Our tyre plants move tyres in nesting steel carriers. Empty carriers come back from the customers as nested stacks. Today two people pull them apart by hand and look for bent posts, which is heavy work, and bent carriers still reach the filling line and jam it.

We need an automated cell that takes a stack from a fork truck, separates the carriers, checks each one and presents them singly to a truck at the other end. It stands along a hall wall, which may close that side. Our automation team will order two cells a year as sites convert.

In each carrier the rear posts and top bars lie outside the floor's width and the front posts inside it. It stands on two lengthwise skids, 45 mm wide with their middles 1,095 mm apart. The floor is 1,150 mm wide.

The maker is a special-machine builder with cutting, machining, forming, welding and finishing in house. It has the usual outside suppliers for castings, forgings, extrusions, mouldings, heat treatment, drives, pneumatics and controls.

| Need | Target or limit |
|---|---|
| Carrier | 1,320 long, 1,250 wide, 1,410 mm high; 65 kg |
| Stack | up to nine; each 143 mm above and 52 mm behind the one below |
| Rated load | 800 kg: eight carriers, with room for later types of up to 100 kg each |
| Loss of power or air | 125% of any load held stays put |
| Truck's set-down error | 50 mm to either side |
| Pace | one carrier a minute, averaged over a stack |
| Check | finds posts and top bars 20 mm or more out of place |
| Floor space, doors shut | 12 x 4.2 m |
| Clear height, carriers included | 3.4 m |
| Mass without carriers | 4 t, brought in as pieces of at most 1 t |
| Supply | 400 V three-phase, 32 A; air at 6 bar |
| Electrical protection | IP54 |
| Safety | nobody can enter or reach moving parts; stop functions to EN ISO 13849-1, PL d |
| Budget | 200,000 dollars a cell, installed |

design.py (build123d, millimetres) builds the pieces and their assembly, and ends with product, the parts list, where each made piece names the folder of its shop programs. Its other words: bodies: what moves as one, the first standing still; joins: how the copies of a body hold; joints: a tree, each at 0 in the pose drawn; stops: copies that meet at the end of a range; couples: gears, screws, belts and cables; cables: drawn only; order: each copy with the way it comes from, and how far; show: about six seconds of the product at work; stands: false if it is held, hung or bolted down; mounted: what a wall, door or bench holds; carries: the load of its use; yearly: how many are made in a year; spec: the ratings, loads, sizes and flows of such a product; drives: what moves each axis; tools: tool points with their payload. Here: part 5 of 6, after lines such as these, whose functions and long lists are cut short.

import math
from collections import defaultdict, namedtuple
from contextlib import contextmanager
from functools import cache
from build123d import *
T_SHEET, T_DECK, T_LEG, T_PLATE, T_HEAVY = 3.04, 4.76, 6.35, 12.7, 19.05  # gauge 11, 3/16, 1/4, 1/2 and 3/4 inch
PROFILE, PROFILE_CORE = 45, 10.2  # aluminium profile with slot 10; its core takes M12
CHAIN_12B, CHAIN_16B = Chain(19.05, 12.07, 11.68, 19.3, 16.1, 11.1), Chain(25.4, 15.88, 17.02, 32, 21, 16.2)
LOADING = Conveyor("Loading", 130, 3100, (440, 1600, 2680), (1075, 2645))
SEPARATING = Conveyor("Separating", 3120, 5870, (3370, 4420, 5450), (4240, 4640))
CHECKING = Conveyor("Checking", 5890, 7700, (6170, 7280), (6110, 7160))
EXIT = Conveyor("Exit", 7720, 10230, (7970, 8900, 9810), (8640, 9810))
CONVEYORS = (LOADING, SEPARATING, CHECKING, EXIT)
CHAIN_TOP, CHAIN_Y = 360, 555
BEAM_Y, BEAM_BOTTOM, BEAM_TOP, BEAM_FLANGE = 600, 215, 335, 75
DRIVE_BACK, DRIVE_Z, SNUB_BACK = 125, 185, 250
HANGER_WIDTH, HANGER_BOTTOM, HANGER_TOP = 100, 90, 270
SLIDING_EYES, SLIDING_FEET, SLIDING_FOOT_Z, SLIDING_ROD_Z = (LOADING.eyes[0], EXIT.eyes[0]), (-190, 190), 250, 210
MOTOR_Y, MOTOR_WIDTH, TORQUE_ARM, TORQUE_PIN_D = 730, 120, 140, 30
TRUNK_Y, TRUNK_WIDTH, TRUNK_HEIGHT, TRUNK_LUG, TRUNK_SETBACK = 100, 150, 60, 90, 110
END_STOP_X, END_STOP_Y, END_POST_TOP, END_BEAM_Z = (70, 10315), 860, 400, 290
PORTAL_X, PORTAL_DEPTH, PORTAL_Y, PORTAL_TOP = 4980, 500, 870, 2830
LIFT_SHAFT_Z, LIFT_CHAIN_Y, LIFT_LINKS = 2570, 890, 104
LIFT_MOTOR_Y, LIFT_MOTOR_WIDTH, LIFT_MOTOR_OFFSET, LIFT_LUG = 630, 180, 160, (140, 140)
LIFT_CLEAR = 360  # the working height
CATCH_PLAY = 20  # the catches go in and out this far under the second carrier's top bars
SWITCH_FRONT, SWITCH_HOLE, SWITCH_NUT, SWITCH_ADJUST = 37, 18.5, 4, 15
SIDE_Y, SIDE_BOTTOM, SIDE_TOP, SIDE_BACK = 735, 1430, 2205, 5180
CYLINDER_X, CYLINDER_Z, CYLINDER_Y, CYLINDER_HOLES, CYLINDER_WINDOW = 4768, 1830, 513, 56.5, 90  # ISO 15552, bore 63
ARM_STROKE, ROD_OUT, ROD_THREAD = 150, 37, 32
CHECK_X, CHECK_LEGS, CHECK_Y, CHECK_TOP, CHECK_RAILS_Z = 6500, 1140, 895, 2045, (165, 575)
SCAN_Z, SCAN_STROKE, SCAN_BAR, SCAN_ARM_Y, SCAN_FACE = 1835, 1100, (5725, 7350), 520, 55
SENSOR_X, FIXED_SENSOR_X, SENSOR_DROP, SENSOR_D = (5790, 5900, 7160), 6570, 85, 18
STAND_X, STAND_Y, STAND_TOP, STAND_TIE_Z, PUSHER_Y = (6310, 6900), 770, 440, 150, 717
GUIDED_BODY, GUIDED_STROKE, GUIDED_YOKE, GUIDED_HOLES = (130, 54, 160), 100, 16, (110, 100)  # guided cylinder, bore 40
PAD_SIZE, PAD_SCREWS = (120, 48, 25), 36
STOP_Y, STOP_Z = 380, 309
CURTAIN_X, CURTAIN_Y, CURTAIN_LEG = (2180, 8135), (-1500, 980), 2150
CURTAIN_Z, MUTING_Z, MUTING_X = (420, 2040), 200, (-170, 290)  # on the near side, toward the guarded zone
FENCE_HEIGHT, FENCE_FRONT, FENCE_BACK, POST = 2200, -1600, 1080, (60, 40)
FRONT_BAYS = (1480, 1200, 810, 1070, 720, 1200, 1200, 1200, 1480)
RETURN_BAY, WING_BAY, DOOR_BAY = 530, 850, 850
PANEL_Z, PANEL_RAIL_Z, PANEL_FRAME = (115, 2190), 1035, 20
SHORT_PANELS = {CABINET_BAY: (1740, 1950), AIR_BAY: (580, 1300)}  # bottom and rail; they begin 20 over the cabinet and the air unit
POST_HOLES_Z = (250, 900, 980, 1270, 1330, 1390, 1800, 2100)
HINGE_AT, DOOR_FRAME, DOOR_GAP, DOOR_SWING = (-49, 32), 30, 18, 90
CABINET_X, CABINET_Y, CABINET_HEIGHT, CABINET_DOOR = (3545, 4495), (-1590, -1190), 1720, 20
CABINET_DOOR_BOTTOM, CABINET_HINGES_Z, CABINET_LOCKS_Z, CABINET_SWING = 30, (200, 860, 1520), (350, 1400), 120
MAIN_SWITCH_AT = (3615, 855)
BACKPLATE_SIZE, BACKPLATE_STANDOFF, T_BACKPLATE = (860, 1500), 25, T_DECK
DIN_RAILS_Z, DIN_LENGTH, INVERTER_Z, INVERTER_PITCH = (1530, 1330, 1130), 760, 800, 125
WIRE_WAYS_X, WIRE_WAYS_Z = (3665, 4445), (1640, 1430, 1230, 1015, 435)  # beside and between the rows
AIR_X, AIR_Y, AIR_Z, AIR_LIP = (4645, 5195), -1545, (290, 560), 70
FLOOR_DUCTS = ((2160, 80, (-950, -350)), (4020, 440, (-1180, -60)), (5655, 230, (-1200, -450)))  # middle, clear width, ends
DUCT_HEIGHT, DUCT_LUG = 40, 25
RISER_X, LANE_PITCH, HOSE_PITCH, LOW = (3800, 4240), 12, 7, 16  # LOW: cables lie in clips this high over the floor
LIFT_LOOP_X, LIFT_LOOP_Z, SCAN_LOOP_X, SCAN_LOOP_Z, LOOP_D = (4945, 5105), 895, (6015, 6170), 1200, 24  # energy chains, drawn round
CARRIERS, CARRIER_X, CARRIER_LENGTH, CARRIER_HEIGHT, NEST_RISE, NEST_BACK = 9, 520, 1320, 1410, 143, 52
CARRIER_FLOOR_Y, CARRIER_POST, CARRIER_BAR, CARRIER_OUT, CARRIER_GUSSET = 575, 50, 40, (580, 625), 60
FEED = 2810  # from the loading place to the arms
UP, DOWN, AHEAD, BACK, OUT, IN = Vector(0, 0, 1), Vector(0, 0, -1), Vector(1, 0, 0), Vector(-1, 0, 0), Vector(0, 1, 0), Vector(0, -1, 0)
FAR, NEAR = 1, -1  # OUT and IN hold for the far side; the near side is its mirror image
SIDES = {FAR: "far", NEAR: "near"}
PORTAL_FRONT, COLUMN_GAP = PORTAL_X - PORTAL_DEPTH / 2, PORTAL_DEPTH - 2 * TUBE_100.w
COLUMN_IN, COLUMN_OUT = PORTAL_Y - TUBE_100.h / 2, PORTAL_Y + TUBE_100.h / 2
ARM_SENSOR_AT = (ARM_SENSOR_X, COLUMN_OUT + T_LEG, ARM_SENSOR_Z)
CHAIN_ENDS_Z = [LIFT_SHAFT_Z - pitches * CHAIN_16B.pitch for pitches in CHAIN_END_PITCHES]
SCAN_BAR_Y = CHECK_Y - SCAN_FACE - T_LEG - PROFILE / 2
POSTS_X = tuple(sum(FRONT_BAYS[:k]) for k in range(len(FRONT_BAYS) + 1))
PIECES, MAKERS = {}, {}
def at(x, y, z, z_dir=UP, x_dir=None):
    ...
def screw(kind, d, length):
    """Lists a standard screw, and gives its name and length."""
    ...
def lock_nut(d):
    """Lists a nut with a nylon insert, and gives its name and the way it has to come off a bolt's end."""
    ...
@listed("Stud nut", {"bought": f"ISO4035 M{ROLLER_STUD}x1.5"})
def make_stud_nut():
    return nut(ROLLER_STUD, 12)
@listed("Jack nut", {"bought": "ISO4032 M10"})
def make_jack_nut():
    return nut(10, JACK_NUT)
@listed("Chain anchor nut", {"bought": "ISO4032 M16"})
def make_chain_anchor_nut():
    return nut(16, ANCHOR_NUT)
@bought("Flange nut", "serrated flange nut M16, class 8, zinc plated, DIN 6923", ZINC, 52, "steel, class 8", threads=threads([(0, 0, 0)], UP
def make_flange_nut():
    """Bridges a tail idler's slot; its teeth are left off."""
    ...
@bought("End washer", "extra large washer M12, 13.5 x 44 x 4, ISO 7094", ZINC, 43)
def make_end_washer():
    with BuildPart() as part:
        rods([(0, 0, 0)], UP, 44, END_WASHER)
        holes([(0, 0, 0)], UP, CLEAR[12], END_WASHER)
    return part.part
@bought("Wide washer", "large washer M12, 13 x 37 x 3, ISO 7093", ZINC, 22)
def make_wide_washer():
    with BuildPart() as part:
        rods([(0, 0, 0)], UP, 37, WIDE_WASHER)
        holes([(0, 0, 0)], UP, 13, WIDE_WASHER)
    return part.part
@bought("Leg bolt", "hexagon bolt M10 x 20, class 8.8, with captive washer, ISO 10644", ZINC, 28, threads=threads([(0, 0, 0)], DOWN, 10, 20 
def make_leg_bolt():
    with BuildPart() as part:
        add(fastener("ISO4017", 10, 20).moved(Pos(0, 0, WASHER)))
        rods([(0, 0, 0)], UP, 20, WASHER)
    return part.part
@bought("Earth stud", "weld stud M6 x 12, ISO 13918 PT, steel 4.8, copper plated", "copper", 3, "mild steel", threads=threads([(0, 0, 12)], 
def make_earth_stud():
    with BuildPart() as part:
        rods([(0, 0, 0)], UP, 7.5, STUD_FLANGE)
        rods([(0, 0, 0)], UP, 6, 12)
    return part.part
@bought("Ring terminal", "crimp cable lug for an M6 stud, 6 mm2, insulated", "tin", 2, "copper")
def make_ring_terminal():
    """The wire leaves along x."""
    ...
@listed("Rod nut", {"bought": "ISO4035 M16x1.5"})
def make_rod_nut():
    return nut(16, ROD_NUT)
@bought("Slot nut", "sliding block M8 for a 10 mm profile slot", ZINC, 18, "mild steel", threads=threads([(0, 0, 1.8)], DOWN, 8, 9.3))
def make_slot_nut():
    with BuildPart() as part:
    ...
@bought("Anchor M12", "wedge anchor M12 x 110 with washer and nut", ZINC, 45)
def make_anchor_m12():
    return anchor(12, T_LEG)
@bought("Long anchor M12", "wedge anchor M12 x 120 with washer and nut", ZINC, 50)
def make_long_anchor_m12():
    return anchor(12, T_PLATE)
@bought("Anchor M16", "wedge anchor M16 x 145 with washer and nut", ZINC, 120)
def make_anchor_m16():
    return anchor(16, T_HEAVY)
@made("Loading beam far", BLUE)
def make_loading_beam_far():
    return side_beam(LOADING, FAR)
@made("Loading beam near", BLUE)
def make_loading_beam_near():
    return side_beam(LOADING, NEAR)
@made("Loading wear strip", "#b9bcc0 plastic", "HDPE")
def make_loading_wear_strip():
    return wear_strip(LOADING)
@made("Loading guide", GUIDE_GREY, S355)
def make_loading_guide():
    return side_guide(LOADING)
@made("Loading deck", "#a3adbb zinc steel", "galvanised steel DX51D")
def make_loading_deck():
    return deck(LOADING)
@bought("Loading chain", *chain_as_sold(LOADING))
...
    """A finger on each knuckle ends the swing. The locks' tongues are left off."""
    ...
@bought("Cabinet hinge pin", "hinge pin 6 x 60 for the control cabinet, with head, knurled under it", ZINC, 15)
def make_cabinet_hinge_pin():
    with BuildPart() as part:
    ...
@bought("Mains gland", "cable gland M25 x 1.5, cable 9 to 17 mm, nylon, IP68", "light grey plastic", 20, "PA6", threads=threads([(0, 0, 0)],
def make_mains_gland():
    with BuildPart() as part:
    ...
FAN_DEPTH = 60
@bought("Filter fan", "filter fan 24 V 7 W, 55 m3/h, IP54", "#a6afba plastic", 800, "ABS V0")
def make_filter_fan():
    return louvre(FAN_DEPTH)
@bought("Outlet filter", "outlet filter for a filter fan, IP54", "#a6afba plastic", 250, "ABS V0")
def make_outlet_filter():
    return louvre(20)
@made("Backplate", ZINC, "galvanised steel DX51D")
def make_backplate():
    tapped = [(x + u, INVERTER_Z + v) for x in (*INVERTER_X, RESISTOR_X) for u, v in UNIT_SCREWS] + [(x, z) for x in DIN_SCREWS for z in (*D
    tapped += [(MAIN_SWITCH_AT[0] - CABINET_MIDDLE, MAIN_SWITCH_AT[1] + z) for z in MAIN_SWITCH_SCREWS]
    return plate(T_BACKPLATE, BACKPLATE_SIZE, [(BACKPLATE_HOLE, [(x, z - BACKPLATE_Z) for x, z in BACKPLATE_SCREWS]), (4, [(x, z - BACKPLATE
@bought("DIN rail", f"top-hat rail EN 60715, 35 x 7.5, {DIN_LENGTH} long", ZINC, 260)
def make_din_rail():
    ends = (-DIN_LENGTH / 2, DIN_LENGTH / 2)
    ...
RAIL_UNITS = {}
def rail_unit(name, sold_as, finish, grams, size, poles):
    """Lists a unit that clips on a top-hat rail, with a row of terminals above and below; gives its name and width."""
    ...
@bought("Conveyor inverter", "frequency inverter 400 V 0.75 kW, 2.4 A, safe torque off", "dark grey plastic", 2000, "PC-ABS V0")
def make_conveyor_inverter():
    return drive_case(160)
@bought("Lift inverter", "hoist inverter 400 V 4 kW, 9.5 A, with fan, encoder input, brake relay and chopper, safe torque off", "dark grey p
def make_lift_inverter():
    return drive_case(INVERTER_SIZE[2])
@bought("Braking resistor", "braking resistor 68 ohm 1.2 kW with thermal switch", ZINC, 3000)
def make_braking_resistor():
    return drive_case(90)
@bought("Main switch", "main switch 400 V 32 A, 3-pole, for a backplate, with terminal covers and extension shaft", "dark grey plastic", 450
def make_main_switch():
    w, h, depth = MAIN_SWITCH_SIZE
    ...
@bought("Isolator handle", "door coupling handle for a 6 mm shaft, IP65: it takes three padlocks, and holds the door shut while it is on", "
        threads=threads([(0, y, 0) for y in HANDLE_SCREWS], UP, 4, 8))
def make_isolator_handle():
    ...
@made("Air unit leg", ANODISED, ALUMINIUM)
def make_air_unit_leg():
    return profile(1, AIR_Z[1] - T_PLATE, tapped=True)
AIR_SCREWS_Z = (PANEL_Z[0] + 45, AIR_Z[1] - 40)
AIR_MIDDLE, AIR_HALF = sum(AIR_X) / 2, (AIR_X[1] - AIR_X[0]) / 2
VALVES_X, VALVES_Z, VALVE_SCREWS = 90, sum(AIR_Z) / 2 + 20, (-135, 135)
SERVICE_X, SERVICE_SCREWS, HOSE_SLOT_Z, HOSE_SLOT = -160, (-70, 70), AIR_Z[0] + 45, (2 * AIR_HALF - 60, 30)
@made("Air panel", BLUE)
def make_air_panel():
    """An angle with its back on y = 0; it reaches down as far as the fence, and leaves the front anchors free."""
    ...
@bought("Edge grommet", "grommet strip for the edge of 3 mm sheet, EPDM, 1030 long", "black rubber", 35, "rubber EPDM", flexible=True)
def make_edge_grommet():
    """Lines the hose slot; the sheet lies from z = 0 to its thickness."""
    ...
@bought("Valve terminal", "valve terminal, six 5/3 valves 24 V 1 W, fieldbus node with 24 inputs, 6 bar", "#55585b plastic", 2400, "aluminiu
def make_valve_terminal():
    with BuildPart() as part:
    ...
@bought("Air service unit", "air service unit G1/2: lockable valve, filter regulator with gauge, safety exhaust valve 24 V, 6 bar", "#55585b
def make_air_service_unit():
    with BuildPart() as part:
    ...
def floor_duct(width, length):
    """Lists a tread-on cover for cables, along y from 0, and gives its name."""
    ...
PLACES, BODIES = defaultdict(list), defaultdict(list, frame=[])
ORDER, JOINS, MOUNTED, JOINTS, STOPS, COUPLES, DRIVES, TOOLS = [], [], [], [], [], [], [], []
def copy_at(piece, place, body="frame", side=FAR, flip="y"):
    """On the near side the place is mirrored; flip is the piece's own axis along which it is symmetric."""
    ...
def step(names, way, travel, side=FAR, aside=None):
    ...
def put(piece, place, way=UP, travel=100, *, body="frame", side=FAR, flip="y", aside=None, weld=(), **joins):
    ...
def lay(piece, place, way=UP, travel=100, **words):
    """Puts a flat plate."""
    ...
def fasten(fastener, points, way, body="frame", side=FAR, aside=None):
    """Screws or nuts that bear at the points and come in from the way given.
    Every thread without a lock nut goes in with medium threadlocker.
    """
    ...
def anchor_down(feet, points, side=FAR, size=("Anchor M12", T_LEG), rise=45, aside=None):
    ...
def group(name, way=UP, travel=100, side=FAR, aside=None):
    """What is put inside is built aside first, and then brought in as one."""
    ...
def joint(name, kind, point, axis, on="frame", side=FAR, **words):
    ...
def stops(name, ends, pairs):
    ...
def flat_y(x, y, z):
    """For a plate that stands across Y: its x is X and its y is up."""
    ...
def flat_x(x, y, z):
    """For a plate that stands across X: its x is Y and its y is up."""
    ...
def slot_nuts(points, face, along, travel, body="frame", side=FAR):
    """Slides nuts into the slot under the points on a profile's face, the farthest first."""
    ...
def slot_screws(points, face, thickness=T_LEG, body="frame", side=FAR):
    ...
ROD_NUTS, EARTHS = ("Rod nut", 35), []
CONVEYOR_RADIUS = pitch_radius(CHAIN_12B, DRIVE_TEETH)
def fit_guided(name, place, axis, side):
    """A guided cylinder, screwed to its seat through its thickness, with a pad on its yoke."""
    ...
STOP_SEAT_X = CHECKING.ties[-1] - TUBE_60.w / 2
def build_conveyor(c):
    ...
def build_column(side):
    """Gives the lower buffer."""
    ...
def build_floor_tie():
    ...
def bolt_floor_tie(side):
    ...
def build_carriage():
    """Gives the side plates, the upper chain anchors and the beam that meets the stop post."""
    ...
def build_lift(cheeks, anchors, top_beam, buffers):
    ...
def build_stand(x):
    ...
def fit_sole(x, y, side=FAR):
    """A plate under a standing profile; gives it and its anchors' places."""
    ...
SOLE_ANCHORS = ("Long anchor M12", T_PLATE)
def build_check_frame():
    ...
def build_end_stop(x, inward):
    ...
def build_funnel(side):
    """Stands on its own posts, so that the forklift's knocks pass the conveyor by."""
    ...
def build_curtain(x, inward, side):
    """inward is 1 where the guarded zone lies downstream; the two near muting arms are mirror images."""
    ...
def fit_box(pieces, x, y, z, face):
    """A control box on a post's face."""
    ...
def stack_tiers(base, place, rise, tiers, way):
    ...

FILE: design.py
def build_fence():
    """The hall's wall closes the far side between the two runs of fence."""
    end, door_y = POSTS_X[-1], FENCE_BACK + DOOR_BAY
    wing, returned = FENCE_BACK + WING_BAY, FENCE_FRONT + RETURN_BAY
    back_runs = [(0, FRONT_BAYS[0], 2 * FRONT_BAYS[0]), POSTS_X[-3:]]
    spots = [(x, FENCE_FRONT) for x in POSTS_X] + [(x, FENCE_BACK) for run in back_runs for x in run] + [(0, returned), (end, returned), (0, door_y), (end, wing)]
    posts = [copy_at("Fence post", Pos(*spot, 0)) for spot in spots]
    step(posts, UP, 2500)
    anchor_down(posts, [(x + u, y + v) for x, y in spots for u, v in POST_ANCHORS])
    caps = [copy_at("Post cap", Pos(*spot, FENCE_HEIGHT - 10)) for spot in spots]
    step(caps, UP, 30)
    JOINS.extend([cap, post, "press"] for cap, post in zip(caps, posts))
    bays = [((a, FENCE_FRONT), (b, FENCE_FRONT)) for a, b in zip(POSTS_X, POSTS_X[1:])]
    short = {(POSTS_X[bay], FENCE_FRONT): heights for bay, heights in SHORT_PANELS.items()}
    bays += [((b, FENCE_BACK), (a, FENCE_BACK)) for run in back_runs for a, b in zip(run, run[1:])]
    bays += [((0, returned), (0, FENCE_FRONT)), ((end, FENCE_FRONT), (end, returned)), ((end, FENCE_BACK), (end, wing))]
    for a, b in bays:
        along = (Vector(b) - Vector(a)).normalized()
        post = POST[abs(along.Y) > 0.5]
        start, width = Vector(a) + along * post / 2, round((Vector(b) - Vector(a)).length) - post
        levels = short.get(a, (PANEL_Z[0], PANEL_RAIL_Z))
        put(panel(width, *levels), at(*start, UP, along), UP, 2300)
        for u, way in ((PANEL_FRAME, along), (width - PANEL_FRAME, -along)):
            fasten(screw("Cap screw", 8, 35), [start + along * u + UP * z for z in panel_screws_z(levels[0])], way, aside=UP.cross(along) * 80)
    put("Door lintel", Pos(0, FENCE_BACK, 0))
    fasten(screw("Button screw", 8, 16), [(0, FENCE_BACK + POST[1] / 2 + 4, LINTEL_Z)], OUT)
    fasten(screw("Button screw", 8, 16), [(0, FENCE_BACK + DOOR_WIDTH - 4, LINTEL_Z)], IN)
    left, right, stop = -POST[0] / 2, end + POST[0] / 2, ("Emergency stop box", "Emergency stop button")
    for pieces, *where in ((stop, left, FENCE_FRONT, POST_HOLES_Z[4], BACK), (stop, left, door_y, POST_HOLES_Z[3], BACK), (stop, right, FENCE_BACK, POST_HOLES_Z[3], AHEAD),
                           (stop, back_runs[0][-1], FENCE_BACK + POST[1] / 2, POST_HOLES_Z[3], OUT), (["Request box"], left, door_y, POST_HOLES_Z[5], BACK), (["Door interlock"], left, door_y, POST_HOLES_Z[1], BACK),
                           *((["Junction box"], x, FENCE_FRONT - POST[1] / 2, POST_HOLES_Z[3], IN) for x in (POSTS_X[1], POSTS_X[-2]))):
        fit_box(pieces, *where)
    leaf, *panes = [copy_at(piece, Pos(0, FENCE_BACK, 0), "door") for piece in ("Door leaf", "Upper door pane", "Lower door pane")]
    hinges = [copy_at("Door hinge", Pos(0, FENCE_BACK, z)) for z in HINGE_Z]
    step([leaf, *panes, *hinges], BACK, 200)
    fasten(screw("Button screw", 8, 20), [(DOOR_FACE - 6, FENCE_BACK, z) for z in HINGE_Z], BACK)
    joint("door", "hinge", (HINGE_AT[0], FENCE_BACK + HINGE_AT[1], LOCK_Z), UP, range=[0, DOOR_SWING], holds_by="hand")
    stops("door", (0, DOOR_SWING), ((leaf, posts[-2]), (leaf, hinges[0])))
    place = Pos(right, FENCE_BACK, POST_HOLES_Z[-1])
    stack_tiers(copy_at("Post tower base", place), place * Pos(TOWER_REACH, 0, 0), TOWER_TWO_BASE, [tier("Post lamp green", TOWER_TWO, "#35d835"), tier("Post lamp red", TOWER_TWO, "#e02a2a")], AHEAD)
    fasten(screw("Button screw", 8, 16), [(right + 4, FENCE_BACK, POST_HOLES_Z[-1])], AHEAD)


CONTACTORS = "pair of contactors 400 V {} A, coils 24 V, with mirror contacts"
IO_LINK = rail_unit("IO-Link master", "IO-Link master 24 V, 8 ports, with fieldbus", "dark grey plastic", 330, (45, 115, 105), 4)
RAIL_ROWS = {
    DIN_RAILS_Z[0]: [rail_unit("Breakers", "block of circuit breakers 400 V: 25 A main, 6 A for the power supply", "light grey plastic", 750, (108, 90, 75), 6),
                     rail_unit("Safety contactors", CONTACTORS.format(25), "dark grey plastic", 900, (92, 85, 105), 6),
                     rail_unit("Drive breakers", "five circuit breakers 400 V, 3-pole, on a busbar: 16 A for the lift, 6 A for each conveyor", "light grey plastic", 1850, (270, 90, 75), 15),
                     rail_unit("Power supply", "power supply 400 V to 24 V 10 A 240 W", "grey plastic", 900, (70, 125, 125), 4)],
    DIN_RAILS_Z[1]: [rail_unit("PLC", "PLC 24 V with fieldbus master and 32 inputs and outputs", "dark grey plastic", 1100, (230, 120, 80), 16), IO_LINK, IO_LINK,
                     rail_unit("Network switch", "industrial network switch 24 V, 12 ports, with remote access", "dark grey plastic", 500, (60, 125, 110), 3),
                     rail_unit("Electronic fuses", "electronic circuit breaker 24 V, 8 channels, each set to 2 A", "grey plastic", 250, (70, 90, 80), 8)],
    DIN_RAILS_Z[2]: [rail_unit("Safety PLC", "safety PLC 24 V, 20 safe inputs, 4 safe outputs", "#eef02a plastic", 600, (135, 110, 115), 10),
                     rail_unit("Safety extension", "extension for the safety PLC, 24 V, 16 safe inputs, 8 safe outputs", "#eef02a plastic", 400, (90, 110, 115), 8),
                     rail_unit("Brake contactors", CONTACTORS.format(9), "dark grey plastic", 600, (92, 70, 85), 6)],
    TERMINALS_Z: [rail_unit("Terminals", "row of 90 double-deck spring terminals 2.5 mm2, 24 A, 180 poles, with earth terminals", "grey plastic", 1500, (560, 70, 65), 45)]}


def build_cabinet():
    with group("cabinet", IN, 500):
        cabinet = put("Cabinet", Pos())
        with group("backplate", IN, 450):
            lay("Backplate", flat_y(CABINET_MIDDLE, BACKPLATE_Y + T_BACKPLATE / 2, BACKPLATE_Z))
            for z, row in RAIL_ROWS.items():
                rail, x = put("DIN rail", flat_y(CABINET_MIDDLE, BACKPLATE_Y, z), IN), CABINET_MIDDLE - DIN_LENGTH / 2 + 100
                for name, width in row:
                    put(name, flat_y(x + width / 2, BACKPLATE_Y, z), AHEAD, DIN_LENGTH, clamp=[rail])  # it snaps on from the front; its clip is drawn shut
                    x += width + 30
                fasten(screw("Button screw", 4, 8), [(CABINET_MIDDLE + u, BACKPLATE_Y - 1, z) for u in DIN_SCREWS], IN)
            for name, x in zip(["Conveyor inverter"] * len(CONVEYORS) + ["Lift inverter", "Braking resistor"], (*INVERTER_X, RESISTOR_X)):
                put(name, flat_y(CABINET_MIDDLE + x, BACKPLATE_Y, INVERTER_Z), IN)
                fasten(screw("Button screw", 4, 8), [(CABINET_MIDDLE + x, BACKPLATE_Y - 3, INVERTER_Z + v) for _, v in UNIT_SCREWS], IN)
            put("Main switch", flat_y(MAIN_SWITCH_AT[0], BACKPLATE_Y, MAIN_SWITCH_AT[1]), IN)
            fasten(screw("Button screw", 4, 8), [(MAIN_SWITCH_AT[0], BACKPLATE_Y - 3, MAIN_SWITCH_AT[1] + z) for z in MAIN_SWITCH_SCREWS], IN)
        fasten(screw("Button screw", 8, 16), [(CABINET_MIDDLE + x, BACKPLATE_Y, z) for x, z in BACKPLATE_SCREWS], IN)
        for name, z in zip(("Filter fan", "Outlet filter"), VENTS_Z):
            put(name, flat_x(CABINET_X[1], VENTS_Y, z), AHEAD)
            fasten(screw("Button screw", 8, 16), [(CABINET_X[1] + 4, VENTS_Y + y, z) for y in VENT_SCREWS], AHEAD)
        fasten(("Mains gland", 100), [(*MAINS_AT, GLAND_Z)], UP, aside=IN * 400)
        place = Pos(*CABINET_TOWER, CABINET_HEIGHT)
        colours = (("green", "#35d835"), ("yellow", "#f0ea20"), ("red", "#e02a2a"), ("blue", "#4a4ad8"))
        stack_tiers(copy_at("Cabinet tower base", place), place, TOWER_FOUR_BASE, [tier(f"Cabinet lamp {name}", TOWER_FOUR, colour) for name, colour in colours], UP)
        fasten(screw("Button screw", 8, 16), [(CABINET_TOWER[0] + u, CABINET_TOWER[1] + v, CABINET_HEIGHT + 4) for u, v in TOWER_SCREWS], UP)
    anchor_down([cabinet], CABINET_ANCHORS, rise=120, aside=IN * 450)
    with group("cabinet door", IN):
        door, (x, z) = put("Cabinet door", Pos(), body="cabinet door"), MAIN_SWITCH_AT
        put("Isolator handle", flat_y(x, CABINET_Y[0], z), IN, body="cabinet door")
        fasten(screw("Button screw", 4, 8), [(x, CABINET_Y[0] + CABINET_WALL, z + v) for v in HANDLE_SCREWS], OUT, "cabinet door")
    for z in CABINET_HINGES_Z:
        put("Cabinet hinge pin", Pos(*CABINET_HINGE, z + HINGE_HALF), UP, 2 * HINGE_HALF + 5, press=[cabinet])
    joint("cabinet door", "hinge", (*CABINET_HINGE, CABINET_HINGES_Z[1]), UP, range=[0, CABINET_SWING], holds_by="hand")
    stops("cabinet door", (0, CABINET_SWING), ((door, cabinet), (door, cabinet)))


def build_air_unit():
    face, soles = AIR_Y - PROFILE / 2, []
    with group("air unit", IN, 200):
        sheet = put("Air panel", Pos(AIR_MIDDLE, face, 0))
        put("Edge grommet", flat_y(AIR_MIDDLE, face, HOSE_SLOT_Z), OUT, snap=[sheet])
        for x in AIR_X:
            spots = [(x, face, z) for z in AIR_SCREWS_Z]
            with group(f"air unit leg {x}", OUT):
                put("Air unit leg", at(x, AIR_Y, T_PLATE))
                slot_nuts(spots, IN, UP, AIR_Z[1])
                soles.append(fit_sole(x, AIR_Y))
            slot_screws(spots, IN, T_SHEET)
        for piece, x, screws in (("Valve terminal", VALVES_X, VALVE_SCREWS), ("Air service unit", SERVICE_X, SERVICE_SCREWS)):
            put(piece, flat_y(AIR_MIDDLE + x, face - T_SHEET, VALVES_Z), IN)
            fasten(screw("Button screw", 6, 16), [(AIR_MIDDLE + x + u, face - T_SHEET - 3, VALVES_Z) for u in screws], IN)
            fasten(lock_nut(6), [(AIR_MIDDLE + x + u, face, VALVES_Z) for u in screws], OUT)
    for sole, (front, rear) in soles:
        anchor_down(sole, [front], size=SOLE_ANCHORS, aside=IN * 150)
        anchor_down([], [rear], size=SOLE_ANCHORS, aside=OUT * 150)


RELEASE = STOP_SEAT_X - T_PLATE - (GUIDED_BODY[1] + PAD_SIZE[1]) / 2 - CARRIER_X - CARRIER_LENGTH - FEED  # from the arms to the stop
TO_END = EXIT.end - CARRIER_X - CARRIER_LENGTH - FEED
LIFT_TOUCH = CHAIN_TOP + NEST_RISE + CARRIER_HEIGHT - CARRIER_BAR - CATCH_TOP  # the catches meet the second carrier's top bars
LIFT_ENTER = LIFT_TOUCH - CATCH_PLAY
RUN_IN = math.hypot(FEED, LIFT_ENTER)


def load_carriers():
    for k in range(CARRIERS):
        put("Tyre carrier", Pos(CARRIER_X - k * NEST_BACK, 0, CHAIN_TOP + k * NEST_RISE), UP, CARRIER_HEIGHT, body="upper carriers" if k else "bottom carrier")
    point = (CARRIER_X + CARRIER_LENGTH / 2, 0, CHAIN_TOP)
    joint("bottom carrier", "slide", point, AHEAD, range=[0, FEED + TO_END], loose=True, after={"lift": LIFT_CLEAR})
    joint("upper carriers", "slide", point, Vector(FEED, 0, -LIFT_ENTER).normalized(), "lift", range=[-RUN_IN - 200, RUN_IN], loose=True,
          after={"lift": LIFT_CLEAR, "bottom carrier": FEED + TO_END})


def build_cell():
    buffers = {FAR: build_column(FAR)}
    build_floor_tie()
    bolt_floor_tie(FAR)
    for x, width, (start, end) in FLOOR_DUCTS:
        anchor_down([put(floor_duct(width, end - start), Pos(x, start, 0), IN)], [(x + width / 2 + DUCT_LUG, (start + end) / 2)])
    for x in STAND_X:
        build_stand(x)
    for conveyor in CONVEYORS:
        build_conveyor(conveyor)
    carriage = build_carriage()
    buffers[NEAR] = build_column(NEAR)
    bolt_floor_tie(NEAR)
    build_lift(*carriage, buffers)
    for k, x in enumerate(STAND_X, 1):
        for side in SIDES:
            fit_guided(f"pusher {SIDES[side]} {k}", at(x, PUSHER_Y, STAND_TOP + GUIDED_BODY[1] / 2, IN), IN, side)
    build_check_frame()
    for x, inward in zip(END_STOP_X, (AHEAD, BACK)):
        build_end_stop(x, inward)
    for side in SIDES:
        build_funnel(side)
    for x, inward in zip(CURTAIN_X, (1, -1)):
        for side in SIDES:
            build_curtain(x, inward, side)
    build_cabinet()
    build_air_unit()
    build_fence()
    load_carriers()

def copies(piece):
    shape = MAKERS[piece]()
    return [Compound.cast(shape.wrapped.Moved(place.wrapped)) for place in PLACES[piece]]


build_cell()


# ======================================================================================================================
# Cables and hoses
# ======================================================================================================================

CABLES, LANES = [], iter(range(36))
POWER, SIGNAL, EARTH, HOSE, ENERGY_CHAIN = "#5a5d61 plastic", "#9a9ea3 plastic", "#8fa04a plastic", "#8d9fb4 plastic", "#45474a plastic"
PANEL_Y = BACKPLATE_Y - 20  # wires lie this far from the backplate
to = dict


def run(start, *moves, body="frame", side=FAR):
    """The corners of a way on one body; each move names the coordinates that change."""
    corners = [Vector(start)]
    for move in moves:
        last = corners[-1]
        corner = Vector(move.get("x", last.X), side * move["y"] if "y" in move else last.Y, move.get("z", last.Z))
        corners += [corner] if (corner - last).length > 0.5 else []
    return body, corners


def hanging_loop(ends, y, z, body):
    """The U of an energy chain, with its middle at z."""
    radius = (ends[1] - ends[0]) / 2
    return *run((ends[0], y, z + 10), to(z=z - radius), to(x=ends[1]), to(z=z + 10), body=body), radius - 1


def cable(d, finish, *runs):
    """Straight between the corners, with bends of 3.5 diameters unless a run gives its own; from one run to the next it hangs free."""
    through = []
    for body, corners, *radius in runs:
        ways = [(b - a).normalized() for a, b in zip(corners, corners[1:])]
        points = [(corners[0], ways[0])]
        for corner, a, b in zip(corners[1:], ways, ways[1:]):
            back = (radius[0] if radius else 3.5 * d) * math.tan(math.radians(a.get_angle(b)) / 2)
            points += [(corner - a * back, a), (corner + b * back, b)] if back > 0.1 else []
        through += [[body, [round(c, 1) for c in p], [round(c, 3) for c in way]] for p, way in [*points, (corners[-1], ways[-1])]]
    CABLES.append({"d": d, "finish": finish, "through": through})


def lane_x(lane):
    return RISER_X[0] + 10 + LANE_PITCH * lane


def from_cabinet(drop, *moves, source=None, side=FAR):
    """From a terminal or an inverter, over the floor and up into the trunking; along it, and down again at x = drop."""
    lane = next(LANES)
    x, y, z = lane_x(lane), TRUNK_Y + LANE_PITCH * (lane % 11 - 5), BEAM_BOTTOM + 12 + LANE_PITCH * (lane // 11)
    inside = [to(z=500), to(y=BACKPLATE_Y - 90, z=420), to(x=x, z=200)] if source else []
    _, corners = run(source or (x, PANEL_Y, TERMINALS_Z - RAIL_UNITS["Terminals"][1] / 2), *inside, to(z=LOW), to(y=y), to(z=z), to(x=drop), to(z=LOW))
    return "frame", corners + run(corners[-1], *moves, side=side)[1][1:]


def inverter(k, end=-1, offset=0):
    return Vector(CABINET_MIDDLE + (*INVERTER_X, RESISTOR_X)[k] + offset, BACKPLATE_Y - 75, INVERTER_Z + end * INVERTER_SIZE[1] / 2)


def terminal(name, end, offset=0, copy=0):
    """On the upper (1) or lower (-1) side of a unit on a rail."""
    place = PLACES[name][copy].position
    return Vector(place.X + offset, PANEL_Y, place.Z + end * RAIL_UNITS[name][1] / 2)


def link(d, finish, start, end):
    """Between two terminals, by the wire ways next to them, and if these differ by one at the backplate's side."""
    first, last = (min(WIRE_WAYS_Z, key=lambda z: abs(z - p.Z)) + 3 * (len(CABLES) % 3 - 1) for p in (start, end))
    x = min(WIRE_WAYS_X, key=lambda x: abs(2 * x - start.X - end.X)) + 6 * (len(CABLES) % 4 - 1.5)
    round_the_rows = [to(x=x), to(z=last)] if first != last else []
    cable(d, finish, run(start, to(z=first), *round_the_rows, to(x=end.X, y=end.Y), to(z=end.Z)))


def wire_cabinet():
    (x, z), y, half = MAIN_SWITCH_AT, BACKPLATE_Y - 45, MAIN_SWITCH_SIZE[1] / 2
    feed = terminal("Breakers", 1, -35)
    cable(16, POWER, run((*MAINS_AT, 0), to(z=z - 300), to(x=x, y=y, z=z - 120), to(z=z - half)))
    cable(12, POWER, run((x, y, z + half), to(z=WIRE_WAYS_Z[0] + 15), to(x=feed.X, y=feed.Y), to(z=feed.Z)))
    link(10, POWER, terminal("Breakers", -1, -25), terminal("Safety contactors", -1, -25))
    link(6, POWER, terminal("Breakers", 1, 30), terminal("Power supply", 1))
    link(10, POWER, terminal("Safety contactors", 1, 25), terminal("Drive breakers", 1, -108))
    link(6, POWER, terminal("Drive breakers", -1, 125), terminal("Brake contactors", 1, 30))
    link(6, POWER, terminal("Brake contactors", -1, 30), terminal("Terminals", 1, 230))
    link(6, SIGNAL, terminal("Power supply", -1, 15), terminal("Electronic fuses", 1, -25))
    for k, load in enumerate((("PLC", -1, 90), ("IO-Link master", -1, -12), ("IO-Link master", -1, -12, 1), ("Network switch", -1, -22), ("Safety PLC", 1, 50), ("Safety extension", 1), ("Terminals", 1, 200))):
        link(5, SIGNAL, terminal("Electronic fuses", -1, 9 * k - 27), terminal(*load))
    for k, node in enumerate((("PLC", 1, 90), ("IO-Link master", 1), ("IO-Link master", 1, 0, 1), ("Safety PLC", 1, 20))):
        link(6, SIGNAL, terminal("Network switch", 1, 12 * k - 18), terminal(*node))
    for k in range(len(INVERTER_X)):
        link(8, POWER, terminal("Drive breakers", -1, 54 * (k - 2)), inverter(k, 1, -30))
        link(6, SIGNAL, terminal("Network switch", -1, 8 * k - 10), inverter(k, 1))
        link(5, SIGNAL, terminal("Safety PLC", -1, 12 * k - 5), inverter(k, 1, 25))  # safe torque off, two channels
    link(5, SIGNAL, terminal("Safety PLC", 1, -20), terminal("Safety extension", 1, -30))
    link(6, SIGNAL, terminal("Safety PLC", 1, -50), terminal("Safety contactors", -1, 25))  # coils and mirror contacts
    link(6, SIGNAL, terminal("Safety extension", 1, 30), terminal("Brake contactors", 1, -30))  # coils and mirror contacts
    link(5, SIGNAL, inverter(4, 1, 42), terminal("Brake contactors", -1, -30))  # the inverter's brake relay, in series with the coils
    cable(8, POWER, run(inverter(4, -1, 35), to(z=inverter(4).Z - 60), to(x=inverter(5).X), to(z=inverter(5).Z)))
    for k, field in enumerate((("PLC", -1, -80), ("Safety PLC", -1, -50), ("Safety extension", -1), ("IO-Link master", -1, 12), ("IO-Link master", -1, 12, 1))):
        link(10, SIGNAL, terminal(*field), terminal("Terminals", 1, 60 * k - 200))
    start = terminal("Terminals", 1, 260)
    cable(5, SIGNAL, run(start, to(z=start.Z + 70), to(x=CABINET_X[1] - FAN_DEPTH / 2, y=VENTS_Y), to(z=VENTS_Z[0] + (VENT_OPENING - 1) / 2)))
    start = terminal("PLC", 1, -60)
    cable(6, SIGNAL, run(start, to(z=start.Z + 45), to(y=CABINET_TOWER[1] - 110), to(z=WIRE_WAYS_Z[0]), to(x=CABINET_TOWER[0]), to(y=CABINET_TOWER[1]), to(z=CABINET_HEIGHT)))
    link(5, SIGNAL, inverter(5, 1), terminal("Safety extension", -1, 30))  # the braking resistor's thermal switch


def wire_earths():
    """The supply's earth core ends on the earth terminals; a lead of 6 mm2 runs from them to the cabinet, its door, each bed and the portal."""
    end = terminal("Terminals", -1, -270)
    cable(5, EARTH, run((*MAINS_AT, 0), to(z=end.Z - 100), to(x=end.X, y=end.Y), to(z=end.Z)))
    for k, end in enumerate(EARTHS):
        x = lane_x(k + 20.5)
        cable(5, EARTH, run((x, PANEL_Y, TERMINALS_Z - RAIL_UNITS["Terminals"][1] / 2), to(z=LOW), to(y=end.Y), to(x=end.X), to(z=end.Z)))
    start, end = terminal("Terminals", 1, -270), WALL_EARTH + AHEAD * EARTH_STUD
    cable(5, EARTH, run(start, to(z=end.Z), to(x=end.X + 60, y=end.Y), to(x=end.X)))
    start, end = terminal("Terminals", 1, 275), DOOR_EARTH + OUT * EARTH_STUD
    cable(5, EARTH, run(start, to(z=end.Z + 120), to(x=CABINET_X[1] - 60, y=CABINET_FRONT + 110), to(z=end.Z - 60)),  # it hangs in a loop beside the hinges
          run(end + OUT * 40 + DOWN * 60, to(z=end.Z), to(y=end.Y), body="cabinet door"))


def up_the_column(y, behind=420):
    """From the floor, onto a column's rear face."""
    return to(y=y), to(x=PORTAL_X + behind), to(x=PORTAL_X + PORTAL_DEPTH / 2 + 10, z=170)


def wire_drives():
    for k, c in enumerate(CONVEYORS):
        box = MOTOR_Y + 50
        cable(10, POWER, from_cabinet(c.end - 50, to(x=c.end - DRIVE_BACK - 220), to(y=-box - 50), to(z=DRIVE_Z + 92), to(y=-box), source=inverter(k)))
        for n, x in enumerate(c.eyes):
            past_the_leg = x - HANGER_WIDTH if any(abs(x - tie) < HANGER_WIDTH / 2 + 5 for tie in c.ties) else x
            cable(5, SIGNAL, from_cabinet(c.end - 30 - 6 * n, to(x=past_the_leg), to(y=EYE_PLUG[0]), to(x=x), to(z=EYE_PLUG[1]), side=NEAR if x in SLIDING_EYES else FAR))
    drop, motor, stator = SEPARATING.end - 60, PORTAL_X + LIFT_MOTOR_OFFSET, LIFT_MOTOR_Y - LIFT_MOTOR_WIDTH / 2
    cable(13, POWER, from_cabinet(drop, *up_the_column(PORTAL_Y + 20), to(z=LIFT_SHAFT_Z), to(x=motor + 135, y=COLUMN_IN - 40), to(y=stator - 30), source=inverter(4)))
    cable(8, SIGNAL, from_cabinet(drop + 15, *up_the_column(PORTAL_Y), to(z=LIFT_SHAFT_Z - 100), to(x=motor + 180, y=COLUMN_IN - 40), to(y=stator - 430), to(x=motor, z=LIFT_SHAFT_Z), to(y=stator - 360), source=inverter(4, -1, -30)))
    cable(8, POWER, from_cabinet(drop + 30, *up_the_column(PORTAL_Y + 33), to(z=LIFT_SHAFT_Z - 35), to(x=motor + 135, y=COLUMN_IN - 40), to(y=stator - 30)))  # the brake's
    plug = BARREL_LENGTH - SWITCH_FRONT
    for k, z in enumerate(LIMIT_Z):
        cable(5, SIGNAL, from_cabinet(drop + 45 + 8 * k, *up_the_column(PORTAL_Y - 22 + 8 * k), to(z=z), to(x=LIMIT_X + plug + 30), to(y=SHELF_BUFFER_Y), to(x=LIMIT_X + plug)))
    for side in SIDES:
        inside = IDLER_BRACKET_Y - plug
        cable(5, SIGNAL, from_cabinet(drop + 61 + 4 * side, to(x=PORTAL_X + 370), *up_the_column(PORTAL_Y - 30, 370), to(z=CHAIN_SWITCH_Z), to(y=inside - 20), to(x=PORTAL_X), to(y=inside), side=side))
    x, y, z = ARM_SENSOR_AT
    y += BARREL_LENGTH - SENSOR_FRONT
    cable(5, SIGNAL, from_cabinet(drop - 15, to(x=PORTAL_X + 400), to(y=COLUMN_OUT + 80), to(x=PORTAL_FRONT + 25), to(z=60), to(y=COLUMN_OUT + 4, z=160), to(z=z - 150), to(x=x, y=y + 30, z=z - 40), to(z=z), to(y=y)))


def hang_lift_chains():
    """From each anchor's connecting link to where the chain is always the same."""
    for side in SIDES:
        for end, swept, way in zip(CHAIN_ENDS_Z, SWEPT_Z, (1, -1)):
            x, y, z = STRAND_X, side * LIFT_CHAIN_Y, end + way * CHAIN_16B.pitch
            cable(CHAIN_16B.height, LIFT_CHAIN, run((x, y, z), to(z=z + way * 5), body="lift"), run((x, y, swept - way * 5), to(z=swept)))


def wire_scanner(side):
    body, top = f"scanner {SIDES[side]}", SCAN_Z + PROFILE / 2 + 4
    drop, plug, (fixed, moving) = SEPARATING.end + 70, BARREL_LENGTH - SENSOR_FRONT, SCAN_LOOP_X
    y, start = CHECK_Y - PROFILE / 2 - T_LEG - LOOP_D / 2, Vector(moving, side * (SCAN_BAR_Y + PROFILE / 2 + T_LEG + LOOP_D / 2), SCAN_Z - 30)
    loop = [hanging_loop(SCAN_LOOP_X, side * y, SCAN_LOOP_Z, body), run(start + DOWN * 55, to(z=start.Z), body=body)]
    cable(LOOP_D, ENERGY_CHAIN, run((fixed, side * y, SCAN_LOOP_Z + 70), to(z=SCAN_LOOP_Z + 30)), *loop)
    cable(9, SIGNAL, from_cabinet(drop, to(y=y), to(z=SCAN_LOOP_Z + 110), to(x=fixed), to(z=SCAN_LOOP_Z + 30), side=side), *loop)
    inner = SCAN_BAR_Y - PROFILE / 2
    for k, x in enumerate(SENSOR_X):
        cable(4, SIGNAL, run(start, to(z=top + 14), to(y=inner + 10 + 6 * k), to(x=x), to(y=inner + plug + 22), to(z=SCAN_Z - SENSOR_DROP), to(y=inner + plug), body=body, side=side))
    tip = SCAN_BAR[1] - PROFILE + plug
    cable(4, SIGNAL, run(start, to(z=top + 14), to(y=inner + 28), to(x=tip + 30), to(y=SCAN_ARM_Y + 25, z=SCAN_Z + SENSOR_DROP), to(x=tip), body=body, side=side))
    back = CHECK_Y - PROFILE / 2 + plug
    cable(5, SIGNAL, from_cabinet(drop - 20, to(x=FIXED_SENSOR_X), to(y=back + 40), to(z=CHECK_RAILS_Z[1] - SENSOR_DROP), to(y=back), side=side))


def up_the_post(x, y, z, face, beside):
    """From the floor, up a post's face and into the underside of a box at the height z."""
    middle = Vector(x, y, z) + face * 10
    foot, gland = middle + beside, middle + beside * 0.65
    return to(y=foot.Y), to(x=foot.X), to(z=z - 100), to(x=gland.X, y=gland.Y, z=z - 40), to(z=z)


def wire_guards():
    left, right, door_y, first, last = -POST[0] / 2, POSTS_X[-1] + POST[0] / 2, FENCE_BACK + DOOR_BAY, LOADING.start, EXIT.end - 40
    back_post, stop_z = 2 * FRONT_BAYS[0], POST_HOLES_Z[3] + BOX_RISE
    for drop, *box in ((first + 60, left, FENCE_FRONT, POST_HOLES_Z[4] + BOX_RISE, BACK, OUT * 26), (first + 50, left, door_y, stop_z, BACK, OUT * 32),
                       (first + 40, left, door_y, POST_HOLES_Z[1] - BOX_RISE - INTERLOCK_BOX[1], BACK, OUT * 25),
                       (back_post + 100, back_post, FENCE_BACK + POST[1] / 2, stop_z, OUT, AHEAD * 24), (last + 20, right, FENCE_BACK, stop_z, AHEAD, IN * 26)):
        cable(6, SIGNAL, from_cabinet(drop, *up_the_post(*box)))
    cable(6, SIGNAL, run((left - 10, door_y + 20, stop_z + STOP_BOX[1]), to(z=POST_HOLES_Z[5] + BOX_RISE)))  # on to the request box
    tower_z = POST_HOLES_Z[-1] + 60
    cable(6, SIGNAL, from_cabinet(last + 30, to(y=FENCE_BACK - 90), to(x=right + 3), to(y=FENCE_BACK - 38), to(z=tower_z - 150), to(x=right + TOWER_REACH, y=FENCE_BACK, z=tower_z - 30), to(z=tower_z)))
    for x, c, post, way in zip(CURTAIN_X, (LOADING, CHECKING), (POSTS_X[1], POSTS_X[-2]), (AHEAD, BACK)):
        near, far, face = CURTAIN_Y[0] + PROFILE / 2, CURTAIN_Y[1] - PROFILE / 2, FENCE_FRONT - POST[1] / 2
        cable(6, SIGNAL, from_cabinet(c.end + 20, to(x=x), to(y=far - 70), to(z=CURTAIN_Z[0] - 130), to(y=far - 25, z=CURTAIN_Z[0] - 30), to(z=CURTAIN_Z[0] + 35)))
        cable(6, SIGNAL, from_cabinet(c.end + 35, to(x=x - 20), to(y=near + 135), to(x=post + way.X * 75), *up_the_post(post, face, stop_z, IN, way * 24)))
        to_sender = (to(y=near + 120), to(x=x), to(y=near + 70), to(z=CURTAIN_Z[0] - 130), to(y=near + 25, z=CURTAIN_Z[0] - 30), to(z=CURTAIN_Z[0] + 35))
        to_muting = (to(y=near + 50), to(x=x - way.X * 25), to(z=MUTING_Z + 24), to(y=near + 30))
        for k, moves in enumerate((to_sender, to_muting)):
            cable(5, SIGNAL, run((post + way.X * 18, face - 17 - 6 * k, stop_z), to(z=LOW + 50), to(x=post + way.X * 50, z=LOW), to(x=post + way.X * (85 + 8 * k)), *moves))


def pipe_cylinders():
    """Two hoses and the reed switches' cable to each cylinder. Cylinders on one valve share its ports by Y-pieces; each has its own hoses here."""
    face, lanes = AIR_Y - PROFILE / 2 - T_SHEET, iter(range(30))
    hose_x, loop = FLOOR_DUCTS[-1][0], hanging_loop(LIFT_LOOP_X, SHELF_BUFFER_Y, LIFT_LOOP_Z, "frame")

    def from_valves(*moves, side):
        lane = next(lanes)
        shift = HOSE_PITCH * (lane - 14.5)
        _, corners = run((AIR_MIDDLE + VALVES_X + shift, face - 28, VALVES_Z - 60), to(z=HOSE_SLOT_Z), to(y=AIR_Y + 40), to(z=LOW), to(y=AIR_Y + 215 - shift), to(x=hose_x + shift), to(y=-300 - shift))
        return "frame", corners + run(corners[-1], *moves, side=side)[1][1:]

    for side in SIDES:
        for k, (d, finish) in enumerate(((6, HOSE), (6, HOSE), (5, SIGNAL))):
            row, along = HOSE_PITCH * (k + 3 * (side == NEAR)), (0.07, 0.93, 0.5)[k]  # the ports lie in the end caps
            y, (fixed, moving) = SHELF_BUFFER_Y, LIFT_LOOP_X
            cable(d, finish, from_valves(to(y=y + 45 + row / 2), to(x=PORTAL_X + 400), to(x=PORTAL_X + 330, z=50), to(x=PORTAL_X), to(x=PORTAL_X - COLUMN_GAP / 2 + 6, y=COLUMN_IN + 20 + row), to(z=SHELF_TOP - 90), to(x=fixed, y=y), to(z=LIFT_LOOP_Z + 30), side=FAR),
                  loop, run((moving, y, SIDE_BOTTOM - 100), to(z=SIDE_BOTTOM - 30), to(x=PORTAL_X + row, y=y - 55), to(z=CYLINDER_Z), to(y=side * (CYLINDER_Y - along * CYLINDER_LENGTH)), to(x=CYLINDER_X + 37.5), body="lift"))
            w, _, h = GUIDED_BODY
            for x in STAND_X:
                cable(d, finish, from_valves(to(x=x + w / 2 + 35 + HOSE_PITCH * k), to(y=PUSHER_Y + along * h), to(z=STAND_TOP + GUIDED_BODY[1] / 2), to(x=x + w / 2), side=side))
            cable(d, finish, from_valves(to(x=STOP_SEAT_X - T_PLATE - GUIDED_BODY[1] / 2 - 10 * (k - 1)), to(y=STOP_Y - w / 2 - 40), to(z=STOP_Z - along * h), to(y=STOP_Y - w / 2), side=side))
            cable(d, finish, from_valves(to(x=CHECK_X + 15 * (k - 1)), to(y=CHECK_Y + 65), to(z=SCANNER_Z[0] + 12), to(y=CHECK_Y + RODLESS_BODY / 2), side=side))
    cable(LOOP_D, ENERGY_CHAIN, run((LIFT_LOOP_X[0], SHELF_BUFFER_Y, SHELF_TOP - T_HEAVY), to(z=LIFT_LOOP_Z + 30)), loop, run((LIFT_LOOP_X[1], SHELF_BUFFER_Y, SIDE_BOTTOM - 100), to(z=SIDE_BOTTOM), body="lift"))
    service, valves = AIR_MIDDLE + SERVICE_X, AIR_MIDDLE + VALVES_X
    cable(10, HOSE, run((service - 65, AIR_Y + 60, 0), to(z=HOSE_SLOT_Z), to(y=face - 55), to(x=service - 100, z=VALVES_Z - 50), to(y=face - 30, z=VALVES_Z + 50), to(x=service - 58)))  # from the works' air main
    cable(10, HOSE, run((service + 58, face - 20, VALVES_Z + 50), to(x=valves - 120)))
    for x, *moves in ((valves - 112, to(z=VALVES_Z - 60)), (service + 90, to(z=VALVES_Z + 5), to(x=service + 58))):  # bus and 24 V; the safety exhaust valve
        cable(6, SIGNAL, run((lane_x(next(LANES)), PANEL_Y, TERMINALS_Z - RAIL_UNITS["Terminals"][1] / 2), to(z=LOW), to(y=CABINET_Y[1] + 5), to(x=x), to(y=AIR_Y + 30), to(z=HOSE_SLOT_Z), to(y=face - 25), *moves))


wire_cabinet()
wire_earths()
wire_drives()
hang_lift_chains()
for each in SIDES:
    wire_scanner(each)
wire_guards()
pipe_cylinders()


def conveyors_run(*travels):
    return {f"{c.name.lower()} conveyor": round(math.degrees(travel / CONVEYOR_RADIUS)) for c, travel in zip(CONVEYORS, travels)}


def both(kind, value, *numbers):
    return {f"{kind} {side} {k}".strip(): value for side in SIDES.values() for k in numbers or [""]}


SHOW = [
    {"move": {"bottom carrier": FEED, "upper carriers": RUN_IN, "lift": LIFT_ENTER, **conveyors_run(FEED, FEED)}, "seconds": 1.6},
    {"move": both("arm", ARM_STROKE), "seconds": 0.5},
    {"move": {"lift": LIFT_CLEAR, **both("stop", GUIDED_STROKE)}, "seconds": 0.7},
    {"move": {"bottom carrier": FEED + RELEASE, **conveyors_run(FEED, FEED + RELEASE, RELEASE)}, "seconds": 1.3},
    {"move": both("pusher", GUIDED_STROKE, 1, 2), "seconds": 0.3},
    {"move": both("scanner", SCAN_STROKE), "seconds": 0.8},
    {"move": {**both("scanner", 0), **both("pusher", 0, 1, 2), **both("stop", 0)}, "seconds": 0.8},
    {"move": {"bottom carrier": FEED + TO_END, **conveyors_run(FEED, FEED + RELEASE, TO_END, TO_END - RELEASE)}, "seconds": 1.4},
]

if __name__ == "__main__":
    assembly = Compound(children=[
        *copies("Stud nut"),  # Stud nut
        *copies("Jack nut"),  # Jack nut
        *copies("Chain anchor nut"),  # Chain anchor nut
        *copies("Flange nut"),  # Flange nut
        *copies("End washer"),  # End washer
        *copies("Wide washer"),  # Wide washer
        *copies("Leg bolt"),  # Leg bolt
        *copies("Earth stud"),  # Earth stud
        *copies("Ring terminal"),  # Ring terminal
        *copies("Rod nut"),  # Rod nut
        *copies("Slot nut"),  # Slot nut
        *copies("Anchor M12"),  # Anchor M12
        *copies("Long anchor M12"),  # Long anchor M12
        *copies("Anchor M16"),  # Anchor M16
        *copies("Loading beam far"),  # Loading beam far
        *copies("Loading beam near"),  # Loading beam near
        *copies("Loading wear strip"),  # Loading wear strip
        *copies("Loading guide"),  # Loading guide
        *copies("Loading deck"),  # Loading deck
        *copies("Loading chain"),  # Loading chain
        *copies("Loading trunking"),  # Loading trunking
        *copies("Separating beam far"),  # Separating beam far
        *copies("Separating beam near"),  # Separating beam near
        *copies("Separating wear strip"),  # Separating wear strip
        *copies("Separating guide"),  # Separating guide
        *copies("Separating chain"),  # Separating chain
        *copies("Separating trunking"),  # Separating trunking
        *copies("Checking beam far"),  # Checking beam far
        *copies("Checking beam near"),  # Checking beam near
        *copies("Checking wear strip"),  # Checking wear strip
        *copies("Checking guide"),  # Checking guide
        *copies("Checking chain"),  # Checking chain
        *copies("Checking trunking"),  # Checking trunking
        *copies("Exit beam far"),  # Exit beam far
        *copies("Exit beam near"),  # Exit beam near
        *copies("Exit wear strip"),  # Exit wear strip
        *copies("Exit guide"),  # Exit guide
        *copies("Exit deck"),  # Exit deck
        *copies("Exit chain"),  # Exit chain
        *copies("Exit trunking"),  # Exit trunking
        *copies("Conveyor tie"),  # Conveyor tie
        *copies("Leg hanger"),  # Leg hanger
        *copies("Leg"),  # Leg
        *copies("Drive plate"),  # Drive plate
        *copies("Tail plate"),  # Tail plate
        *copies("Head guard far"),  # Head guard far
        *copies("Head guard near"),  # Head guard near
        *copies("Head guard strip"),  # Head guard strip
        *copies("Tail guard far"),  # Tail guard far
        *copies("Tail guard near"),  # Tail guard near
        *copies("Return strip"),  # Return strip
        *copies("Jack block"),  # Jack block
        *copies("Guide boss"),  # Guide boss
        *copies("Loading ramp"),  # Loading ramp
        *copies("Ramp bracket"),  # Ramp bracket
        *copies("Funnel plate"),  # Funnel plate
        *copies("Funnel rib"),  # Funnel rib
        *copies("Funnel post"),  # Funnel post
        *copies("Funnel foot"),  # Funnel foot
        *copies("Idler spacer"),  # Idler spacer
        *copies("Torque pin"),  # Torque pin
        *copies("Drive shaft"),  # Drive shaft
        *copies("Gearmotor sleeve"),  # Gearmotor sleeve
        *copies("Sprocket key"),  # Sprocket key
        *copies("Gearmotor key"),  # Gearmotor key
        *copies("Drive sprocket"),  # Drive sprocket
        *copies("Idler sprocket"),  # Idler sprocket
        *copies("Idler bearing ring"),  # Idler bearing ring
        *copies("Shaft bearing housing"),  # Shaft bearing housing
        *copies("Shaft bearing ring"),  # Shaft bearing ring
        *copies("Conveyor gearmotor"),  # Conveyor gearmotor
        *copies("Conveyor gearmotor output"),  # Conveyor gearmotor output
        *copies("Photo eye"),  # Photo eye
        *copies("Sliding photo eye"),  # Sliding photo eye
        *copies("Reflector"),  # Reflector
        *copies("End stop foot"),  # End stop foot
        *copies("End stop post"),  # End stop post
        *copies("End stop beam"),  # End stop beam
        *copies("End stop brace"),  # End stop brace
        *copies("End stop plate"),  # End stop plate
        *copies("Cap 80"),  # Cap 80
        *copies("Bumper tube"),  # Bumper tube
        *copies("Bumper dome"),  # Bumper dome
        *copies("Bumper foot"),  # Bumper foot
        *copies("Column base"),  # Column base
        *copies("Upright"),  # Upright
        *copies("Column head"),  # Column head
        *copies("Column tie"),  # Column tie
        *copies("Sill"),  # Sill
        *copies("Brace"),  # Brace
        *copies("Cap 100"),  # Cap 100
        *copies("Roller track"),  # Roller track
        *copies("Track shim"),  # Track shim
        *copies("Side track"),  # Side track
        *copies("Bearing plate"),  # Bearing plate
        *copies("Idler bracket"),  # Idler bracket
        *copies("Buffer shelf"),  # Buffer shelf
        *copies("Sill pad"),  # Sill pad
        *copies("Floor tie"),  # Floor tie
        *copies("Floor tie flange"),  # Floor tie flange
        *copies("Top beam"),  # Top beam
        *copies("Top beam flange"),  # Top beam flange
        *copies("Stop post"),  # Stop post
        *copies("Stop post cap"),  # Stop post cap
        *copies("Torque lug"),  # Torque lug
        *copies("Buffer"),  # Buffer
        *copies("Lift shaft"),  # Lift shaft
        *copies("Lift sprocket key"),  # Lift sprocket key
        *copies("Lift gearmotor key"),  # Lift gearmotor key
        *copies("Set collar"),  # Set collar
        *copies("Lift sprocket"),  # Lift sprocket
        *copies("Lift idler sprocket"),  # Lift idler sprocket
        *copies("Lift idler bearing ring"),  # Lift idler bearing ring
        *copies("Lift chain"),  # Lift chain
        *copies("Chain anchor"),  # Chain anchor
        *copies("Lift bearing housing"),  # Lift bearing housing
        *copies("Lift bearing ring"),  # Lift bearing ring
        *copies("Lift gearmotor"),  # Lift gearmotor
        *copies("Lift gearmotor output"),  # Lift gearmotor output
        *copies("Chain guard"),  # Chain guard
        *copies("Guard bar"),  # Guard bar
        *copies("Guard disc"),  # Guard disc
        *copies("Switch bracket"),  # Switch bracket
        *copies("Sensor tab"),  # Sensor tab
        *copies("Limit switch"),  # Limit switch
        *copies("Switch nut"),  # Switch nut
        *copies("Carriage side"),  # Carriage side
        *copies("Carriage beam"),  # Carriage beam
        *copies("Carriage front far"),  # Carriage front far
        *copies("Carriage front near"),  # Carriage front near
        *copies("Cylinder bracket"),  # Cylinder bracket
        *copies("Roller boss"),  # Roller boss
        *copies("Stud spacer"),  # Stud spacer
        *copies("Chain lug"),  # Chain lug
        *copies("Switch cam"),  # Switch cam
        *copies("Roller stud"),  # Roller stud
        *copies("Roller"),  # Roller
        *copies("Arm rail"),  # Arm rail
        *copies("Rail shim"),  # Rail shim
        *copies("Rail block"),  # Rail block
        *copies("Arm cylinder"),  # Arm cylinder
        *copies("Arm cylinder rod"),  # Arm cylinder rod
        *copies("Arm root"),  # Arm root
        *copies("Arm channel"),  # Arm channel
        *copies("Arm tip"),  # Arm tip
        *copies("Arm rib"),  # Arm rib
        *copies("Arm gusset"),  # Arm gusset
        *copies("Arm strap"),  # Arm strap
        *copies("Arm lug"),  # Arm lug
        *copies("Catch pad"),  # Catch pad
        *copies("Catch"),  # Catch
        *copies("Tyre carrier"),  # Tyre carrier
        *copies("Frame leg"),  # Frame leg
        *copies("Frame top rail"),  # Frame top rail
        *copies("Frame rail"),  # Frame rail
        *copies("Frame cross rail"),  # Frame cross rail
        *copies("Frame gusset"),  # Frame gusset
        *copies("Profile cap"),  # Profile cap
        *copies("Foot angle"),  # Foot angle
        *copies("Sole plate"),  # Sole plate
        *copies("Scanner cylinder"),  # Scanner cylinder
        *copies("Slot key"),  # Slot key
        *copies("Scanner slide"),  # Scanner slide
        *copies("Scanner plate"),  # Scanner plate
        *copies("Sensor bar"),  # Sensor bar
        *copies("Sensor arm"),  # Sensor arm
        *copies("Sensor bracket"),  # Sensor bracket
        *copies("Energy chain bracket"),  # Energy chain bracket
        *copies("Ultrasonic sensor"),  # Ultrasonic sensor
        *copies("Guided cylinder"),  # Guided cylinder
        *copies("Guided yoke"),  # Guided yoke
        *copies("Pad"),  # Pad
        *copies("Cylinder seat"),  # Cylinder seat
        *copies("Stand foot"),  # Stand foot
        *copies("Stand post"),  # Stand post
        *copies("Stand tie"),  # Stand tie
        *copies("Curtain leg"),  # Curtain leg
        *copies("Curtain guard"),  # Curtain guard
        *copies("Crawl guard far"),  # Crawl guard far
        *copies("Crawl guard near"),  # Crawl guard near
        *copies("Crawl strip"),  # Crawl strip
        *copies("Curtain sender"),  # Curtain sender
        *copies("Curtain receiver"),  # Curtain receiver
        *copies("Muting arm right"),  # Muting arm right
        *copies("Muting arm left"),  # Muting arm left
        *copies("Muting arm far"),  # Muting arm far
        *copies("Muting sensor"),  # Muting sensor
        *copies("Fence post"),  # Fence post
        *copies("Post cap"),  # Post cap
        *copies("Door leaf"),  # Door leaf
        *copies("Lower door pane"),  # Lower door pane
        *copies("Upper door pane"),  # Upper door pane
        *copies("Door hinge"),  # Door hinge
        *copies("Door lintel"),  # Door lintel
        *copies("Emergency stop box"),  # Emergency stop box
        *copies("Emergency stop button"),  # Emergency stop button
        *copies("Request box"),  # Request box
        *copies("Door interlock"),  # Door interlock
        *copies("Junction box"),  # Junction box
        *copies("Cabinet tower base"),  # Cabinet tower base
        *copies("Post tower base"),  # Post tower base
        *copies("Cabinet"),  # Cabinet
        *copies("Cabinet door"),  # Cabinet door
        *copies("Cabinet hinge pin"),  # Cabinet hinge pin
        *copies("Mains gland"),  # Mains gland
        *copies("Filter fan"),  # Filter fan
        *copies("Outlet filter"),  # Outlet filter
        *copies("Backplate"),  # Backplate
        *copies("DIN rail"),  # DIN rail
        *copies("Conveyor inverter"),  # Conveyor inverter
        *copies("Lift inverter"),  # Lift inverter
        *copies("Braking resistor"),  # Braking resistor
        *copies("Main switch"),  # Main switch
        *copies("Isolator handle"),  # Isolator handle
        *copies("Air unit leg"),  # Air unit leg
        *copies("Air panel"),  # Air panel
        *copies("Edge grommet"),  # Edge grommet
        *copies("Valve terminal"),  # Valve terminal
        *copies("Air service unit"),  # Air service unit
        *copies("IO-Link master"),  # IO-Link master
        *copies("Breakers"),  # Breakers
        *copies("Safety contactors"),  # Safety contactors
        *copies("Drive breakers"),  # Drive breakers
        *copies("Power supply"),  # Power supply
        *copies("PLC"),  # PLC
        *copies("Network switch"),  # Network switch
        *copies("Electronic fuses"),  # Electronic fuses
        *copies("Safety PLC"),  # Safety PLC
        *copies("Safety extension"),  # Safety extension
        *copies("Brake contactors"),  # Brake contactors
        *copies("Terminals"),  # Terminals
        *copies("Button screw M8x16"),  # Button screw M8x16
        *copies("Bolt M12x25"),  # Bolt M12x25
        *copies("Lock nut M6"),  # Lock nut M6
        *copies("Floor duct 80"),  # Floor duct 80
        *copies("Floor duct 440"),  # Floor duct 440
        *copies("Floor duct 230"),  # Floor duct 230
        *copies("Set screw M8x16"),  # Set screw M8x16
        *copies("Set screw M8x8"),  # Set screw M8x8
        *copies("Lock nut M14"),  # Lock nut M14
        *copies("Bolt M14x50"),  # Bolt M14x50
        *copies("Bolt M16x90"),  # Bolt M16x90
        *copies("Lock nut M16"),  # Lock nut M16
        *copies("Bolt M10x80"),  # Bolt M10x80
        *copies("Button screw M6x25"),  # Button screw M6x25
        *copies("Countersunk screw M5x16"),  # Countersunk screw M5x16
        *copies("Button screw M5x12"),  # Button screw M5x12
        *copies("Countersunk screw M10x30"),  # Countersunk screw M10x30
        *copies("Button screw M6x12"),  # Button screw M6x12
        *copies("Button screw M5x10"),  # Button screw M5x10
        *copies("Bolt M12x30"),  # Bolt M12x30
        *copies("Cap screw M8x65"),  # Cap screw M8x65
        *copies("Cap screw M8x25"),  # Cap screw M8x25
        *copies("Cap screw M8x30"),  # Cap screw M8x30
        *copies("Cap screw M10x40"),  # Cap screw M10x40
        *copies("Bolt M10x30"),  # Bolt M10x30
        *copies("Bolt M16x65"),  # Bolt M16x65
        *copies("Set screw M10x16"),  # Set screw M10x16
        *copies("Set screw M10x10"),  # Set screw M10x10
        *copies("Bolt M14x35"),  # Bolt M14x35
        *copies("Button screw M8x18"),  # Button screw M8x18
        *copies("Cap screw M12x70"),  # Cap screw M12x70
        *copies("Cap screw M12x110"),  # Cap screw M12x110
        *copies("Cap screw M12x120"),  # Cap screw M12x120
        *copies("Button screw M8x20"),  # Button screw M8x20
        *copies("Countersunk screw M12x40"),  # Countersunk screw M12x40
        *copies("Button screw M8x14"),  # Button screw M8x14
        *copies("Button screw M4x8"),  # Button screw M4x8
        *copies("Cabinet lamp green"),  # Cabinet lamp green
        *copies("Cabinet lamp yellow"),  # Cabinet lamp yellow
        *copies("Cabinet lamp red"),  # Cabinet lamp red
        *copies("Cabinet lamp blue"),  # Cabinet lamp blue
        *copies("Button screw M6x16"),  # Button screw M6x16
        *copies("Mesh panel 1420"),  # Mesh panel 1420
        *copies("Cap screw M8x35"),  # Cap screw M8x35
        *copies("Mesh panel 1140"),  # Mesh panel 1140
        *copies("Mesh panel 750"),  # Mesh panel 750
        *copies("Mesh panel 1010"),  # Mesh panel 1010
        *copies("Mesh panel 810"),  # Mesh panel 810
        *copies("Mesh panel 660"),  # Mesh panel 660
        *copies("Mesh panel 490"),  # Mesh panel 490
        *copies("Post lamp green"),  # Post lamp green
        *copies("Post lamp red"),  # Post lamp red
    ])
